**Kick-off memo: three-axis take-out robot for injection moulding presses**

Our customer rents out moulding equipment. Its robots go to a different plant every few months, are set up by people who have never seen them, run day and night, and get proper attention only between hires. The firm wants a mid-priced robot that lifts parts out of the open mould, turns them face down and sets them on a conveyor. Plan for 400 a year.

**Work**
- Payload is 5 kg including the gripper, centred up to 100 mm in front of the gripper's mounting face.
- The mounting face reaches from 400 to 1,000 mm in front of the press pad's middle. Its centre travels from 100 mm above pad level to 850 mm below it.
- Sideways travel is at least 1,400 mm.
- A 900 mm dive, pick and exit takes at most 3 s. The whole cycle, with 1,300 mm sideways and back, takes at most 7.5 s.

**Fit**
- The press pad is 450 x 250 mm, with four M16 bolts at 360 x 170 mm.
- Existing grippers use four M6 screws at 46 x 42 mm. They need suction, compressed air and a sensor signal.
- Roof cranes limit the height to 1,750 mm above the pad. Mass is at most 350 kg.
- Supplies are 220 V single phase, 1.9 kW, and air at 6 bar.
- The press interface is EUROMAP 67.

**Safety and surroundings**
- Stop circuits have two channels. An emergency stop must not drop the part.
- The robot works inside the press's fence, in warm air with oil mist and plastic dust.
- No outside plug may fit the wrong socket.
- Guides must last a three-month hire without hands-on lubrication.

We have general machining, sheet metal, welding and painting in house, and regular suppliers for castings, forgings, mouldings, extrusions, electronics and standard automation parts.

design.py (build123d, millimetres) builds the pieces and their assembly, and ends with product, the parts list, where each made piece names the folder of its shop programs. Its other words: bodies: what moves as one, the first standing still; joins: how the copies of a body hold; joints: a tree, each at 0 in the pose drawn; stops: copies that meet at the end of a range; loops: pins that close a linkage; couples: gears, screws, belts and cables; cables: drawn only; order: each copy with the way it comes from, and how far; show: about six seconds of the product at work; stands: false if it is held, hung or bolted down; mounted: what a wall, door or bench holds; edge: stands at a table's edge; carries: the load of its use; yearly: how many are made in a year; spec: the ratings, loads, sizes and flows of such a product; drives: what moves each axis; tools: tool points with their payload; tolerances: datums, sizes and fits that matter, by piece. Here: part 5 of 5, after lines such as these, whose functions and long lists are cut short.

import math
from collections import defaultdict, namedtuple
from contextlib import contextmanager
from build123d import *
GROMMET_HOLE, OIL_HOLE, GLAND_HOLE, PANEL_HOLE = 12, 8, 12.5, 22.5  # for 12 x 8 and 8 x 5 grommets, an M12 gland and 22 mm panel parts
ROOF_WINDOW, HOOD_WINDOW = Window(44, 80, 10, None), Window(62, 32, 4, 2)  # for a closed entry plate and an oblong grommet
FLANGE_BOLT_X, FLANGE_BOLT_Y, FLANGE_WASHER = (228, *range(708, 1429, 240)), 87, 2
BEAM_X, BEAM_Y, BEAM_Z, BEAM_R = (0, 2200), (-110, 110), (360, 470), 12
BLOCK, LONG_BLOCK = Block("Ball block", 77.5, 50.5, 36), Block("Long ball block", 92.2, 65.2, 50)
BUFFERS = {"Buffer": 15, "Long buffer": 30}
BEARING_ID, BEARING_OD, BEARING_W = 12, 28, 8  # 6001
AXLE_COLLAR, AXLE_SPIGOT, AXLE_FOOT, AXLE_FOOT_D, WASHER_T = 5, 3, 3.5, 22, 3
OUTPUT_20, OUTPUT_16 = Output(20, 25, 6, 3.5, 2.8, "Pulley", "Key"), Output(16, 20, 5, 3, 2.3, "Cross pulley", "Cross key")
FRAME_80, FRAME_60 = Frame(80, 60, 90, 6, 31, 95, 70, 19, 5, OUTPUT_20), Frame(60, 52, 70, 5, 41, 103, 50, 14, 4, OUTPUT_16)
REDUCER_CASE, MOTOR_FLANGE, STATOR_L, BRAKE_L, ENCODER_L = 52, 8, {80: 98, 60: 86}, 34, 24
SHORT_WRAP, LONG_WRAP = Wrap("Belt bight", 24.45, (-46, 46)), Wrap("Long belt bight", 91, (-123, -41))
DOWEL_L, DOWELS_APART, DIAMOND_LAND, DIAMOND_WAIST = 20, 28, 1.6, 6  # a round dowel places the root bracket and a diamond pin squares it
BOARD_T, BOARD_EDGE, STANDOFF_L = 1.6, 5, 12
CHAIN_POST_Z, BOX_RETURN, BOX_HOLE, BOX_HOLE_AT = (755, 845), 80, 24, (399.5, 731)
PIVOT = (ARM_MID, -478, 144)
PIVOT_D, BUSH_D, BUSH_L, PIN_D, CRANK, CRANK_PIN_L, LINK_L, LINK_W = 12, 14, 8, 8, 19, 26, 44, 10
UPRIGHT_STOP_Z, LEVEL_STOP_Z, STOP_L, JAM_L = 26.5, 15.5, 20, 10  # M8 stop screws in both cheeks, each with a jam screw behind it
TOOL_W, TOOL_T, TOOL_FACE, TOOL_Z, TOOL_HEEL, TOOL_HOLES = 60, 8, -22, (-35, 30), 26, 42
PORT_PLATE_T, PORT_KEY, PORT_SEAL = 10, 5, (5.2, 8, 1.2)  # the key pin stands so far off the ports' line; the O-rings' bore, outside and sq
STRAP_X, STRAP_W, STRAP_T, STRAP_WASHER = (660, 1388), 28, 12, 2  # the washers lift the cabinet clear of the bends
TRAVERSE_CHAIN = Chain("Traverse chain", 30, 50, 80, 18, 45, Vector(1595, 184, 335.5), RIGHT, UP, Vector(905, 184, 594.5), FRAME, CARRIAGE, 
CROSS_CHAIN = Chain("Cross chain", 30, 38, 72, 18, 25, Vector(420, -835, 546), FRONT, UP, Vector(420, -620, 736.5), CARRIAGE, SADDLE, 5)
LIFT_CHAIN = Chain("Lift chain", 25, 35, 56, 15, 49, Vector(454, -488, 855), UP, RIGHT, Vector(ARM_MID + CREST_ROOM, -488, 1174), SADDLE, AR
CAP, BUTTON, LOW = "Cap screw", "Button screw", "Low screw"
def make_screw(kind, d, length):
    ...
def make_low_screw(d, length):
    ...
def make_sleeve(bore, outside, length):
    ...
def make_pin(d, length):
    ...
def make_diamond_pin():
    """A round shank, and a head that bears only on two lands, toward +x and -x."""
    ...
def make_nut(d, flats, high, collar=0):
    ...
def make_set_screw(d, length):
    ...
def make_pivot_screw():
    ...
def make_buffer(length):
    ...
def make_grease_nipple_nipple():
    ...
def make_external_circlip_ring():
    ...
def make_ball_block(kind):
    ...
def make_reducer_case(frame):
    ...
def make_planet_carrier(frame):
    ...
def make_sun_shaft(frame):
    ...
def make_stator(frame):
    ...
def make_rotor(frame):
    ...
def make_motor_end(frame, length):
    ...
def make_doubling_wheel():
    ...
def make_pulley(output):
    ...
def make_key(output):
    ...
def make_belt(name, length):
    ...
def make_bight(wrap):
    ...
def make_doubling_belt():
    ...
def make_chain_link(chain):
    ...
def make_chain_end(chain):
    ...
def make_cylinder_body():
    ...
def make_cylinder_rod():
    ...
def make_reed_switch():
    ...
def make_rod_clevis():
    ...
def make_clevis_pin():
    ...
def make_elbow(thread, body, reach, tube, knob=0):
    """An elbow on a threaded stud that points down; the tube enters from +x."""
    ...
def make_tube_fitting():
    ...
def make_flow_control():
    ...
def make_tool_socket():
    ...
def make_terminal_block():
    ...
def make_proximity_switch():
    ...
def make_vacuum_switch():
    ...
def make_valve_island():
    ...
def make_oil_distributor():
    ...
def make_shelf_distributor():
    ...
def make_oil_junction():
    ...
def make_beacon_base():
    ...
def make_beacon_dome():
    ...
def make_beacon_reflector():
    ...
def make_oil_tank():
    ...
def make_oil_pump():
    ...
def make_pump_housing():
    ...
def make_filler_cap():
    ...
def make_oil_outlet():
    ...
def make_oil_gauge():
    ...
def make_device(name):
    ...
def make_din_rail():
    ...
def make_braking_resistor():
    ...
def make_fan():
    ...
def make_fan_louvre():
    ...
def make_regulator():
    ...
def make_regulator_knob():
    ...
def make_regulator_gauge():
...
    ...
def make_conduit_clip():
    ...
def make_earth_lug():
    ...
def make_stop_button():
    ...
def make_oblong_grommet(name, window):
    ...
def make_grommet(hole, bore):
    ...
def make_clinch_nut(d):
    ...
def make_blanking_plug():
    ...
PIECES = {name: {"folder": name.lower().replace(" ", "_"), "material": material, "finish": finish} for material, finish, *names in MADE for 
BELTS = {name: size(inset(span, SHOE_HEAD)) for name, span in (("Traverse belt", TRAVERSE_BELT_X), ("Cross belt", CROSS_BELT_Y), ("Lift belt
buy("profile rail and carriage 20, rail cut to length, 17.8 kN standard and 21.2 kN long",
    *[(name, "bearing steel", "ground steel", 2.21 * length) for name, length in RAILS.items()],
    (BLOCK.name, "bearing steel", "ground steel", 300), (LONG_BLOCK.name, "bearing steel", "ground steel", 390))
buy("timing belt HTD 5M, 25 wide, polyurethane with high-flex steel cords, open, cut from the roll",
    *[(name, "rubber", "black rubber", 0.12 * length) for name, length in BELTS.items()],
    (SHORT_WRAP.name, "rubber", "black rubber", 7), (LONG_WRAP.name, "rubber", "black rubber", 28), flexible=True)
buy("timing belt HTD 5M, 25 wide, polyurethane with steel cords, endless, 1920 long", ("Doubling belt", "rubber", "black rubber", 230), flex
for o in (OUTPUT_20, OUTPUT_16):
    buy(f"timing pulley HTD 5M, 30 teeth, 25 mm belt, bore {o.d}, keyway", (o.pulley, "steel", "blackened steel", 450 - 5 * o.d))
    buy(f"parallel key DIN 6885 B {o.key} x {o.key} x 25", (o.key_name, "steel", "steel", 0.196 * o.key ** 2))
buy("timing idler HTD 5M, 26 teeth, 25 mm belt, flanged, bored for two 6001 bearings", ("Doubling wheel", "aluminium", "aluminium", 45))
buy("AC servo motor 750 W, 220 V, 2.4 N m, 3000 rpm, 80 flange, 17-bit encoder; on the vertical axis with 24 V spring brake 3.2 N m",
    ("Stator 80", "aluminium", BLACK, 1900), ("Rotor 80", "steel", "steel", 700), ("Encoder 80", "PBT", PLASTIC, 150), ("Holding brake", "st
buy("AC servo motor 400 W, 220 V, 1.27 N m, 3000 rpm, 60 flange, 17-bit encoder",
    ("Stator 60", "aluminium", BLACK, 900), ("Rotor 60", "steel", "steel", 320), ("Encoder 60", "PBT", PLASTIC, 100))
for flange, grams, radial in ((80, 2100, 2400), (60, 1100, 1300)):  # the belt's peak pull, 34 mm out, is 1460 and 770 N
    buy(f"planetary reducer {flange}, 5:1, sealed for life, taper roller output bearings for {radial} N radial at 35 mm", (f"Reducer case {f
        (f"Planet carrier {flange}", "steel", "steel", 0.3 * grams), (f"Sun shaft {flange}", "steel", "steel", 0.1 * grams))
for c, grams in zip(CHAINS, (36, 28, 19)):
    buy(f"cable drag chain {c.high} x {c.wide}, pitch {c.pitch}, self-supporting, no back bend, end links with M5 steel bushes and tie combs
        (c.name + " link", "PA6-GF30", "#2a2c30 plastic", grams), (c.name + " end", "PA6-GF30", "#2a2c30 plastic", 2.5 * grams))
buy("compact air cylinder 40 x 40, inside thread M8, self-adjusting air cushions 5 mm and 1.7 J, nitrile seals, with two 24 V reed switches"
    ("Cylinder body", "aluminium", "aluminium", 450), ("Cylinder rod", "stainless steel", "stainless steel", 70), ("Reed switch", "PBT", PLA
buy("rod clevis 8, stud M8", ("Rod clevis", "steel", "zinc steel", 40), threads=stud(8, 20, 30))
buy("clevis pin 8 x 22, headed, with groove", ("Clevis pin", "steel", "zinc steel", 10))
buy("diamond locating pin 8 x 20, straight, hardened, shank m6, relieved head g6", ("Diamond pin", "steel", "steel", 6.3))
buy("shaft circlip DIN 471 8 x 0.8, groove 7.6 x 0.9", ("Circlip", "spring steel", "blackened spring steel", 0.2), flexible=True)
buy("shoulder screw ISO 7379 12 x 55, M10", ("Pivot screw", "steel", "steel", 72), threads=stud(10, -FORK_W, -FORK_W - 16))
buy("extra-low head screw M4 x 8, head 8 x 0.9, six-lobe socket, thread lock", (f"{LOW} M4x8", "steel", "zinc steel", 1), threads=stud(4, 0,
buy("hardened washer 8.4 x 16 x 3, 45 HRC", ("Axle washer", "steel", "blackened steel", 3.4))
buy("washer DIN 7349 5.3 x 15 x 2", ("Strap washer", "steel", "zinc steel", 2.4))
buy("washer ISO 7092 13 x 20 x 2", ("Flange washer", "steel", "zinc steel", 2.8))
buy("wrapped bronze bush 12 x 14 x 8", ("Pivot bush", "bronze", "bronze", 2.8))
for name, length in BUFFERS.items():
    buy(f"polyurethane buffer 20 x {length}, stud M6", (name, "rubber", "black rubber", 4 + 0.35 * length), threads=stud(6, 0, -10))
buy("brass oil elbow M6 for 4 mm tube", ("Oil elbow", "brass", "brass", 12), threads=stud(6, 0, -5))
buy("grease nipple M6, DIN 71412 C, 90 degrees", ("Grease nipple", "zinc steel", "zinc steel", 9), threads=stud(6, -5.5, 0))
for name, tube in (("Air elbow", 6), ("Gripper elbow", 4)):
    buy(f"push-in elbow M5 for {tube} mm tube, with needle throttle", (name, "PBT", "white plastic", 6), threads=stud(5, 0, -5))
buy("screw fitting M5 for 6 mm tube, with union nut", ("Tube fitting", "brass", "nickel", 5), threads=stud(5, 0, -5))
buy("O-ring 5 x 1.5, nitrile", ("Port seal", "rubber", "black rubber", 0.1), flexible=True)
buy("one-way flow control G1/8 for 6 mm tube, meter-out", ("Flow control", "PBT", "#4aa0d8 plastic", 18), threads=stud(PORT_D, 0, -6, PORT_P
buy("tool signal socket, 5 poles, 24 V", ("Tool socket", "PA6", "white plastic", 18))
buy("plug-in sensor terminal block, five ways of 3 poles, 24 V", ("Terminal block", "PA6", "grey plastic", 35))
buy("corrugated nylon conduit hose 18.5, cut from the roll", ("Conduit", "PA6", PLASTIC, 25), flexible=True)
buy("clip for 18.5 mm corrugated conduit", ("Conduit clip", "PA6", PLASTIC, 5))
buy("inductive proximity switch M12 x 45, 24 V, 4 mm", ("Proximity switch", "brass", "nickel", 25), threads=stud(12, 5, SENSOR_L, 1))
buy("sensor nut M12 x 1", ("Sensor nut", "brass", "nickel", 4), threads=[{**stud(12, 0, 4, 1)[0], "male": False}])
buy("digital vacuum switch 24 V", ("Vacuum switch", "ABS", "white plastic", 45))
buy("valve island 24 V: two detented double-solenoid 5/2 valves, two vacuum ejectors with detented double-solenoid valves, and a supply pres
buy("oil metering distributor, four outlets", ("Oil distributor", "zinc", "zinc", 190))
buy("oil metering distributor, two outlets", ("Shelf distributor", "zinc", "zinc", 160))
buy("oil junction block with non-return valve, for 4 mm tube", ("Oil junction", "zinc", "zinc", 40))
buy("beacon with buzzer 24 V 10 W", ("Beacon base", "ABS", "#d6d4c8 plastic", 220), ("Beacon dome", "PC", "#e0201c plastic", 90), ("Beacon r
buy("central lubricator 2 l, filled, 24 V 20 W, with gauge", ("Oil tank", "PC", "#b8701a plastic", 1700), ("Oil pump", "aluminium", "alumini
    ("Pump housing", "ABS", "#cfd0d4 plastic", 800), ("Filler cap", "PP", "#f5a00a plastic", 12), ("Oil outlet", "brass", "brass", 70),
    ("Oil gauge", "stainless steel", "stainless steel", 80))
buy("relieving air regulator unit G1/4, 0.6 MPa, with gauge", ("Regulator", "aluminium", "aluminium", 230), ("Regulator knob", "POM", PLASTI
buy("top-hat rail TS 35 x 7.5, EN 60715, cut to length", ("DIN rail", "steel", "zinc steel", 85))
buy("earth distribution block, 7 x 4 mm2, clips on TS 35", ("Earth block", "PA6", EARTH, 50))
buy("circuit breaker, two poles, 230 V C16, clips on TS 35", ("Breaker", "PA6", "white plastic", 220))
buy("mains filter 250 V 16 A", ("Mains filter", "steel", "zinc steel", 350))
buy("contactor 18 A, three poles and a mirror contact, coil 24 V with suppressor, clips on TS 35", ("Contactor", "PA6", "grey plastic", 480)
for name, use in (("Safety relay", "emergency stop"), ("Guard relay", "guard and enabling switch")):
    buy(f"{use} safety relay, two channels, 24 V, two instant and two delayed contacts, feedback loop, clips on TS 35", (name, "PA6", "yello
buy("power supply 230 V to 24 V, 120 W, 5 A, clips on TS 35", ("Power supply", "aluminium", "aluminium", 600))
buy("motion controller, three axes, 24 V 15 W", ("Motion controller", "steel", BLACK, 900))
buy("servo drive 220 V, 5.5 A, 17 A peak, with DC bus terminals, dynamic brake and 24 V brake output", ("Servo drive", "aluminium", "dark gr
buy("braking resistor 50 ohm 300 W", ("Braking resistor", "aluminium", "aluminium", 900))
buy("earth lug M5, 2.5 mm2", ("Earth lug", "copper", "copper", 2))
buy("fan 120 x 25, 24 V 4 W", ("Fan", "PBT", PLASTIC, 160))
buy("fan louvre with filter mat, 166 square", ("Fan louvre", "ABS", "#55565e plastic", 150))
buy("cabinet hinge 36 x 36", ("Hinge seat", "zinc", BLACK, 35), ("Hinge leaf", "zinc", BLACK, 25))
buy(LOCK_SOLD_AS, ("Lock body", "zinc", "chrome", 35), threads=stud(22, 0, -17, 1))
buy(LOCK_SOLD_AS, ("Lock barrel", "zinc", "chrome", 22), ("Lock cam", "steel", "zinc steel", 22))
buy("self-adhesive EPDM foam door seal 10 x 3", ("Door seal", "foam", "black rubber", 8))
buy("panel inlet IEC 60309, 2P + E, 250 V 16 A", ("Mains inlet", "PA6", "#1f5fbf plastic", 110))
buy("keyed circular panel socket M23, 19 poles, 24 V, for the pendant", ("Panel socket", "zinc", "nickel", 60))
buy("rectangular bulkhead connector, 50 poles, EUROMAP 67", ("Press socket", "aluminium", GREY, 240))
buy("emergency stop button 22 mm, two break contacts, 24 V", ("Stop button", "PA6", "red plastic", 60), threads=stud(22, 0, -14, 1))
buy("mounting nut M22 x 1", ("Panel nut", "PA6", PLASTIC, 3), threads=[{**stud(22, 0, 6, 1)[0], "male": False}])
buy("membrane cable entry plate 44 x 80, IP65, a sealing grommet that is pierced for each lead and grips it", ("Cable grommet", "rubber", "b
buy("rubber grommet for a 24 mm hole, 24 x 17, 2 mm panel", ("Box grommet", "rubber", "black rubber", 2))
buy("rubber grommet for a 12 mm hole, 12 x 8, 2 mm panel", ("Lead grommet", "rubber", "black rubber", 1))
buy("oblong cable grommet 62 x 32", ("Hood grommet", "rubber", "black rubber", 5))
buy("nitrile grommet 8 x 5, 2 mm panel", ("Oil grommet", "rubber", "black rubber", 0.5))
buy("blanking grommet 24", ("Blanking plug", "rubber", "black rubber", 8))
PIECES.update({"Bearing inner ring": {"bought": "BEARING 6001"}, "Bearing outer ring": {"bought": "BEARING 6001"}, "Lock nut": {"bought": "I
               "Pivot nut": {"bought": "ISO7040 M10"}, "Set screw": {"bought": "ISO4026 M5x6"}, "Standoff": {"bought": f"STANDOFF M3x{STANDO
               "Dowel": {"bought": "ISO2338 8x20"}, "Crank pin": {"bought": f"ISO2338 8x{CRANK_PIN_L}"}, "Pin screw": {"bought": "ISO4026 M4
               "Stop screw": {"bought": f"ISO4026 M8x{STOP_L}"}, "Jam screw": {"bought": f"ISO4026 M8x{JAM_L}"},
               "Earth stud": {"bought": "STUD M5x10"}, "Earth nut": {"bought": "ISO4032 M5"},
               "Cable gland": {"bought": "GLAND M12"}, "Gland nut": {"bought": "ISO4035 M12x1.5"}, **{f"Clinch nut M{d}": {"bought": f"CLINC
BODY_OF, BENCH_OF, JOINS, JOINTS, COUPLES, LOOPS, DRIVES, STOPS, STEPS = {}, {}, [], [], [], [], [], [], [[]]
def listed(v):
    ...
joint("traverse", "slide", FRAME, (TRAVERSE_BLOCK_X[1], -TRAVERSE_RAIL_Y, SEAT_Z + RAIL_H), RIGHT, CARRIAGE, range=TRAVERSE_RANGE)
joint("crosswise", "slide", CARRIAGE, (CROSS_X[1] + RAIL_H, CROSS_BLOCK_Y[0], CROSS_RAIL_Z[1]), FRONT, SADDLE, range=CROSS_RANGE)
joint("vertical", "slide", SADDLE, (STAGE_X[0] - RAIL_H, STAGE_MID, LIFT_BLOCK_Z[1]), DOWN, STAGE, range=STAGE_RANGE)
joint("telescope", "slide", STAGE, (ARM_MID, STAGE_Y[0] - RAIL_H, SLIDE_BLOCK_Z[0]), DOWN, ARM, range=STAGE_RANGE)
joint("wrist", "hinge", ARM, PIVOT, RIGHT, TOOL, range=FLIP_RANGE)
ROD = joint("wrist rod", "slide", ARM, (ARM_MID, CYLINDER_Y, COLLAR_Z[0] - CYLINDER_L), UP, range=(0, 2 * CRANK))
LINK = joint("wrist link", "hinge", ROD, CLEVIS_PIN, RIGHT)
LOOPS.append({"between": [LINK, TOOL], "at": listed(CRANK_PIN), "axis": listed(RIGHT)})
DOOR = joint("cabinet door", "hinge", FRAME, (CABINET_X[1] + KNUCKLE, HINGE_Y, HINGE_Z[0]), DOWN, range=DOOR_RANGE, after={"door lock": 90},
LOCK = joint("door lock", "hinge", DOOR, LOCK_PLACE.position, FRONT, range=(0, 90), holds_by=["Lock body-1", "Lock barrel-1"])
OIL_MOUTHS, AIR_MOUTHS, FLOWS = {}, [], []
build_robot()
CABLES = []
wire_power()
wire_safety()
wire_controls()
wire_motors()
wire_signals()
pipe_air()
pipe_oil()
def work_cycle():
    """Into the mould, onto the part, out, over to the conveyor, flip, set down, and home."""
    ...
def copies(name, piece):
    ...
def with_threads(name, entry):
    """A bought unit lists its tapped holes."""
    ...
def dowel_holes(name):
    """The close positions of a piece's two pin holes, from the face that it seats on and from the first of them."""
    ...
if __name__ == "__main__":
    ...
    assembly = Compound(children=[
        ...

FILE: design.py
        *copies("Ball block", make_ball_block(BLOCK)),  # Ball block
        *copies("Long ball block", make_ball_block(LONG_BLOCK)),  # Long ball block
        *copies("Traverse belt", make_belt("Traverse belt", BELTS["Traverse belt"])),  # Traverse belt
        *copies("Cross belt", make_belt("Cross belt", BELTS["Cross belt"])),  # Cross belt
        *copies("Lift belt", make_belt("Lift belt", BELTS["Lift belt"])),  # Lift belt
        *copies("Belt bight", make_bight(SHORT_WRAP)),  # Belt bight
        *copies("Long belt bight", make_bight(LONG_WRAP)),  # Long belt bight
        *copies("Doubling belt", make_doubling_belt()),  # Doubling belt
        *copies("Pulley", make_pulley(OUTPUT_20)),  # Pulley
        *copies("Cross pulley", make_pulley(OUTPUT_16)),  # Cross pulley
        *copies("Doubling wheel", make_doubling_wheel()),  # Doubling wheel
        *copies("Key", make_key(OUTPUT_20)),  # Key
        *copies("Cross key", make_key(OUTPUT_16)),  # Cross key
        *copies("Stator 80", make_stator(FRAME_80)),  # Stator 80
        *copies("Rotor 80", make_rotor(FRAME_80)),  # Rotor 80
        *copies("Encoder 80", make_motor_end(FRAME_80, ENCODER_L)),  # Encoder 80
        *copies("Holding brake", make_motor_end(FRAME_80, BRAKE_L)),  # Holding brake
        *copies("Stator 60", make_stator(FRAME_60)),  # Stator 60
        *copies("Rotor 60", make_rotor(FRAME_60)),  # Rotor 60
        *copies("Encoder 60", make_motor_end(FRAME_60, ENCODER_L)),  # Encoder 60
        *copies("Reducer case 80", make_reducer_case(FRAME_80)),  # Reducer case 80
        *copies("Planet carrier 80", make_planet_carrier(FRAME_80)),  # Planet carrier 80
        *copies("Sun shaft 80", make_sun_shaft(FRAME_80)),  # Sun shaft 80
        *copies("Reducer case 60", make_reducer_case(FRAME_60)),  # Reducer case 60
        *copies("Planet carrier 60", make_planet_carrier(FRAME_60)),  # Planet carrier 60
        *copies("Sun shaft 60", make_sun_shaft(FRAME_60)),  # Sun shaft 60
        *copies("Traverse chain link", make_chain_link(TRAVERSE_CHAIN)),  # Traverse chain link
        *copies("Traverse chain end", make_chain_end(TRAVERSE_CHAIN)),  # Traverse chain end
        *copies("Cross chain link", make_chain_link(CROSS_CHAIN)),  # Cross chain link
        *copies("Cross chain end", make_chain_end(CROSS_CHAIN)),  # Cross chain end
        *copies("Lift chain link", make_chain_link(LIFT_CHAIN)),  # Lift chain link
        *copies("Lift chain end", make_chain_end(LIFT_CHAIN)),  # Lift chain end
        *copies("Cylinder body", make_cylinder_body()),  # Cylinder body
        *copies("Cylinder rod", make_cylinder_rod()),  # Cylinder rod
        *copies("Reed switch", make_reed_switch()),  # Reed switch
        *copies("Rod clevis", make_rod_clevis()),  # Rod clevis
        *copies("Clevis pin", make_clevis_pin()),  # Clevis pin
        *copies("Circlip", make_external_circlip_ring()),  # Circlip
        *copies("Pivot screw", make_pivot_screw()),  # Pivot screw
        *copies("Axle washer", make_sleeve(8.4, 16, WASHER_T)),  # Axle washer
        *copies("Strap washer", make_sleeve(5.3, 15, STRAP_WASHER)),  # Strap washer
        *copies("Flange washer", make_sleeve(13, 20, FLANGE_WASHER)),  # Flange washer
        *copies("Pivot bush", make_sleeve(PIVOT_D + 0.02, BUSH_D + 0.04, BUSH_L)),  # Pivot bush
        *copies("Buffer", make_buffer(BUFFERS["Buffer"])),  # Buffer
        *copies("Long buffer", make_buffer(BUFFERS["Long buffer"])),  # Long buffer
        *copies("Oil elbow", make_elbow(6, 9, 20, 4)),  # Oil elbow
        *copies("Grease nipple", make_grease_nipple_nipple()),  # Grease nipple
        *copies("Air elbow", make_elbow(5, 13, 26, 6, 19)),  # Air elbow
        *copies("Gripper elbow", make_elbow(5, 13, 26, 4, 19)),  # Gripper elbow
        *copies("Tube fitting", make_tube_fitting()),  # Tube fitting
        *copies("Port seal", make_sleeve(*PORT_SEAL)),  # Port seal
        *copies("Flow control", make_flow_control()),  # Flow control
        *copies("Tool socket", make_tool_socket()),  # Tool socket
        *copies("Terminal block", make_terminal_block()),  # Terminal block
        *copies("Conduit clip", make_conduit_clip()),  # Conduit clip
        *copies("Conduit", make_conduit()),  # Conduit
        *copies("Proximity switch", make_proximity_switch()),  # Proximity switch
        *copies("Sensor nut", make_nut(12, 17, 4)),  # Sensor nut
        *copies("Vacuum switch", make_vacuum_switch()),  # Vacuum switch
        *copies("Valve island", make_valve_island()),  # Valve island
        *copies("Oil distributor", make_oil_distributor()),  # Oil distributor
        *copies("Shelf distributor", make_shelf_distributor()),  # Shelf distributor
        *copies("Oil junction", make_oil_junction()),  # Oil junction
        *copies("Beacon base", make_beacon_base()),  # Beacon base
        *copies("Beacon dome", make_beacon_dome()),  # Beacon dome
        *copies("Beacon reflector", make_beacon_reflector()),  # Beacon reflector
        *copies("Oil tank", make_oil_tank()),  # Oil tank
        *copies("Oil pump", make_oil_pump()),  # Oil pump
        *copies("Pump housing", make_pump_housing()),  # Pump housing
        *copies("Filler cap", make_filler_cap()),  # Filler cap
        *copies("Oil outlet", make_oil_outlet()),  # Oil outlet
        *copies("Oil gauge", make_oil_gauge()),  # Oil gauge
        *copies("Regulator", make_regulator()),  # Regulator
        *copies("Regulator knob", make_regulator_knob()),  # Regulator knob
        *copies("Regulator gauge", make_regulator_gauge()),  # Regulator gauge
        *copies("DIN rail", make_din_rail()),  # DIN rail
        *copies("Earth block", make_device("Earth block")),  # Earth block
        *copies("Breaker", make_device("Breaker")),  # Breaker
        *copies("Mains filter", make_device("Mains filter")),  # Mains filter
        *copies("Contactor", make_device("Contactor")),  # Contactor
        *copies("Safety relay", make_device("Safety relay")),  # Safety relay
        *copies("Guard relay", make_device("Guard relay")),  # Guard relay
        *copies("Power supply", make_device("Power supply")),  # Power supply
        *copies("Motion controller", make_device("Motion controller")),  # Motion controller
        *copies("Servo drive", make_device("Servo drive")),  # Servo drive
        *copies("Braking resistor", make_braking_resistor()),  # Braking resistor
        *copies("Earth lug", make_earth_lug()),  # Earth lug
        *copies("Fan", make_fan()),  # Fan
        *copies("Fan louvre", make_fan_louvre()),  # Fan louvre
        *copies("Hinge seat", make_hinge_seat()),  # Hinge seat
        *copies("Hinge leaf", make_hinge_leaf()),  # Hinge leaf
        *copies("Lock body", make_lock_body()),  # Lock body
        *copies("Lock barrel", make_lock_barrel()),  # Lock barrel
        *copies("Lock cam", make_lock_cam()),  # Lock cam
        *copies("Door seal", make_door_seal()),  # Door seal
        *copies("Mains inlet", make_mains_inlet()),  # Mains inlet
        *copies("Press socket", make_press_socket()),  # Press socket
        *copies("Panel socket", make_panel_socket()),  # Panel socket
        *copies("Stop button", make_stop_button()),  # Stop button
        *copies("Panel nut", make_nut(22, 27, 6)),  # Panel nut
        *copies("Cable grommet", make_oblong_grommet("Cable grommet", ROOF_WINDOW)),  # Cable grommet
        *copies("Lead grommet", make_grommet(GROMMET_HOLE, 8)),  # Lead grommet
        *copies("Box grommet", make_grommet(BOX_HOLE, 17)),  # Box grommet
        *copies("Hood grommet", make_oblong_grommet("Hood grommet", HOOD_WINDOW)),  # Hood grommet
        *copies("Oil grommet", make_grommet(OIL_HOLE, 5)),  # Oil grommet
        *copies("Blanking plug", make_blanking_plug()),  # Blanking plug
        *copies("Bearing inner ring", make_sleeve(BEARING_ID, 17.1, BEARING_W)),  # Bearing inner ring
        *copies("Bearing outer ring", make_sleeve(17.2, BEARING_OD, BEARING_W)),  # Bearing outer ring
        *copies("Lock nut", make_nut(6, 10, 5.2)),  # Lock nut
        *copies("Pivot nut", make_nut(10, 16, 8.4, 3)),  # Pivot nut
        *copies("Set screw", make_set_screw(5, 6)),  # Set screw
        *copies("Standoff", make_sleeve(3, 4.2, STANDOFF_L)),  # Standoff
        *copies("Dowel", make_pin(PIN_D, DOWEL_L)),  # Dowel
        *copies("Diamond pin", make_diamond_pin()),  # Diamond pin
        *copies("Crank pin", make_pin(PIN_D, CRANK_PIN_L)),  # Crank pin
        *copies("Pin screw", make_set_screw(4, 12)),  # Pin screw
        *copies("Stop screw", make_set_screw(8, STOP_L)),  # Stop screw
        *copies("Jam screw", make_set_screw(8, JAM_L)),  # Jam screw
        *copies("Earth stud", make_pin(5, 10)),  # Earth stud
        *copies("Earth nut", make_nut(5, 8, 4.7)),  # Earth nut
        *copies("Cable gland", make_cable_gland()),  # Cable gland
        *copies("Gland nut", make_nut(12, 18, 6)),  # Gland nut
        *copies("Clinch nut M3", make_clinch_nut(3)),  # Clinch nut M3
        *copies("Clinch nut M4", make_clinch_nut(4)),  # Clinch nut M4
        *copies("Clinch nut M5", make_clinch_nut(5)),  # Clinch nut M5
        *copies("Button screw M3x8", make_screw(BUTTON, 3, 8)),  # Button screw M3x8
        *copies("Button screw M4x8", make_screw(BUTTON, 4, 8)),  # Button screw M4x8
        *copies("Button screw M4x10", make_screw(BUTTON, 4, 10)),  # Button screw M4x10
        *copies("Button screw M5x8", make_screw(BUTTON, 5, 8)),  # Button screw M5x8
        *copies("Button screw M5x10", make_screw(BUTTON, 5, 10)),  # Button screw M5x10
        *copies("Button screw M5x12", make_screw(BUTTON, 5, 12)),  # Button screw M5x12
        *copies("Button screw M5x20", make_screw(BUTTON, 5, 20)),  # Button screw M5x20
        *copies("Button screw M6x10", make_screw(BUTTON, 6, 10)),  # Button screw M6x10
        *copies("Button screw M6x16", make_screw(BUTTON, 6, 16)),  # Button screw M6x16
        *copies("Button screw M6x20", make_screw(BUTTON, 6, 20)),  # Button screw M6x20
        *copies("Button screw M8x16", make_screw(BUTTON, 8, 16)),  # Button screw M8x16
        *copies("Button screw M8x20", make_screw(BUTTON, 8, 20)),  # Button screw M8x20
        *copies("Button screw M8x35", make_screw(BUTTON, 8, 35)),  # Button screw M8x35
        *copies("Button screw M8x40", make_screw(BUTTON, 8, 40)),  # Button screw M8x40
        *copies("Cap screw M3x8", make_screw(CAP, 3, 8)),  # Cap screw M3x8
        *copies("Cap screw M3x12", make_screw(CAP, 3, 12)),  # Cap screw M3x12
        *copies("Cap screw M3x25", make_screw(CAP, 3, 25)),  # Cap screw M3x25
        *copies("Cap screw M4x12", make_screw(CAP, 4, 12)),  # Cap screw M4x12
        *copies("Cap screw M4x16", make_screw(CAP, 4, 16)),  # Cap screw M4x16
        *copies("Cap screw M4x18", make_screw(CAP, 4, 18)),  # Cap screw M4x18
        *copies("Cap screw M4x25", make_screw(CAP, 4, 25)),  # Cap screw M4x25
        *copies("Cap screw M4x55", make_screw(CAP, 4, 55)),  # Cap screw M4x55
        *copies("Cap screw M5x10", make_screw(CAP, 5, 10)),  # Cap screw M5x10
        *copies("Cap screw M5x12", make_screw(CAP, 5, 12)),  # Cap screw M5x12
        *copies("Cap screw M5x16", make_screw(CAP, 5, 16)),  # Cap screw M5x16
        *copies("Cap screw M5x20", make_screw(CAP, 5, 20)),  # Cap screw M5x20
        *copies("Cap screw M5x25", make_screw(CAP, 5, 25)),  # Cap screw M5x25
        *copies("Cap screw M5x50", make_screw(CAP, 5, 50)),  # Cap screw M5x50
        *copies("Cap screw M5x120", make_screw(CAP, 5, 120)),  # Cap screw M5x120
        *copies("Cap screw M6x10", make_screw(CAP, 6, 10)),  # Cap screw M6x10
        *copies("Cap screw M6x14", make_screw(CAP, 6, 14)),  # Cap screw M6x14
        *copies("Cap screw M6x16", make_screw(CAP, 6, 16)),  # Cap screw M6x16
        *copies("Cap screw M6x20", make_screw(CAP, 6, 20)),  # Cap screw M6x20
        *copies("Cap screw M6x25", make_screw(CAP, 6, 25)),  # Cap screw M6x25
        *copies("Cap screw M6x30", make_screw(CAP, 6, 30)),  # Cap screw M6x30
        *copies("Cap screw M6x35", make_screw(CAP, 6, 35)),  # Cap screw M6x35
        *copies("Cap screw M8x16", make_screw(CAP, 8, 16)),  # Cap screw M8x16
        *copies("Cap screw M8x25", make_screw(CAP, 8, 25)),  # Cap screw M8x25
        *copies("Cap screw M8x30", make_screw(CAP, 8, 30)),  # Cap screw M8x30
        *copies("Cap screw M10x35", make_screw(CAP, 10, 35)),  # Cap screw M10x35
        *copies("Cap screw M12x35", make_screw(CAP, 12, 35)),  # Cap screw M12x35
        *copies("Low screw M4x8", make_low_screw(4, 8)),  # Low screw M4x8
    ])

TOOL_POINT = listed(Vector(PIVOT) + (0, TOOL_FACE, 0))
product = {
    "name": "Three-axis servo take-out robot for injection moulding",
    "yearly": 400,

    "pieces": {name: with_threads(name, entry) for name, entry in PIECES.items()},
    "bodies": {body: [copy for copy, its in BODY_OF.items() if its == body] for body in dict.fromkeys(BODY_OF.values())},
    "tolerances": {name: dowel_holes(name) for name in ("Traverse plate", "Root bracket")},
    "joins": JOINS,
    "joints": JOINTS,
    "stops": STOPS,
    "loops": LOOPS,
    "couples": COUPLES,
    "drives": DRIVES,
    "tools": [{"on": "Tool plate-1", "at": TOOL_POINT, "payload_kg": 5}],  # the suction frame belongs to the mould, and counts in the payload
    # Supply rails
    #   220 V AC, 16 A: mains inlet, breaker, mains filter, two contactors in series, the three servo drives.
    #   DC bus, 380 V, 7.6 A when braking: 6 mm links from drive to drive; the braking resistor hangs on drive 3 by a 5 mm lead through the cabinet's wall.
    #   Earth, 2.5 mm2: inlet to earth block; from there a wire each to filter, power supply, the three drives and the panel; from the panel to door and beam;
    #     the motor cables' fourth cores to the motors.
    #   24 V DC, 5 A: the power supply, fed ahead of the contactors; both safety relays, controller, relay board, lubricator and, by the bus cable, the IO board.
    #   24 V DC switched, 0.7 A: through the third poles of both contactors; drive 3's brake output and, by the 5 mm interlock cable, the wrist's and gripper's valves.
    #   5 V DC, 0.1 A: the IO board's own step-down converter, which loses 0.15 W.
    #   Air, 6 bar: regulator, 8 mm tube, valve island, whose pressure switch stops the cycle under 5 bar.
    # Loads and inputs
    #   Traverse motor (4.8 A, 14.5 A peak) and encoder: drive 1; 8 mm (4 x 1.5) and 6 mm cables in the traverse chain.
    #   Crosswise motor (2.8 A, 8.5 A peak) and encoder: drive 2; the same, on through the crosswise chain.
    #   Vertical motor (4.8 A, 14.5 A peak) and encoder: drive 3; the same, on through the conduit. Its brake (24 V, 0.5 A): drive 3's output; a 4 mm cable (2 x 0.5) beside them.
    #   Eight coils, two on each valve and ejector (8 x 0.04 A), and beacon (0.4 A): the IO board's outputs; 5 and 4 mm leads in the hood.
    #   Two traverse switches, the outside switch, two vacuum switches and the pressure switch: the IO board's inputs; 3 mm leads and the valves' lead.
    #   Two crosswise and two vertical switches and the arm-up switch: 3 mm leads to the box's terminals, then the 7 mm cable to the IO board's inputs.
    #   Two reed switches: 2.5 mm leads to the tool socket, then the 5 mm cable through the arm and two chains to the IO board's inputs.
    #   Fan (0.17 A) and the press's EUROMAP 67 signals: the relay board. Lubricator (0.85 A): the controller's output; 5 mm lead behind the column.
    # Safety circuit, on two channels and without the controller. The pendant hangs outside the fence and is left out with its cable.
    #   Safety relay: the stop buttons of pendant, door and press in series; its instant contacts stop the press in turn.
    #   Guard relay: the press's guard contacts, bridged for teaching by the pendant's key and enabling switch.
    #   Either calls for the quick stop (0.1 s from full speed) and drops both contactors 0.3 s later, whose mirror contacts it checks before a restart.
    #   The vertical brake then falls in, the drives short their motors as they do in a power cut, the valves stay where they are, and the grip holds.
    #   Mould area free: the controller's contact in series with two in parallel, whose relays the arm-up and the outside switch feed through the interlock cable.
    "cables": CABLES,
    "order": STEPS[0],
    "show": work_cycle(),
    "carries": [{"on": ["Tool plate-1"], "newtons": 50}],
    "stands": False,
    "mounted": ["Foot-1"],  # on the press's fixed platen, inside its guard fence: rails and belts run open
    "edge": [0, -1, -BEAM_Y[0]],
    "spec": {"grams": 310000, "volts": 220, "watts": 1900, "flows": FLOWS},
}
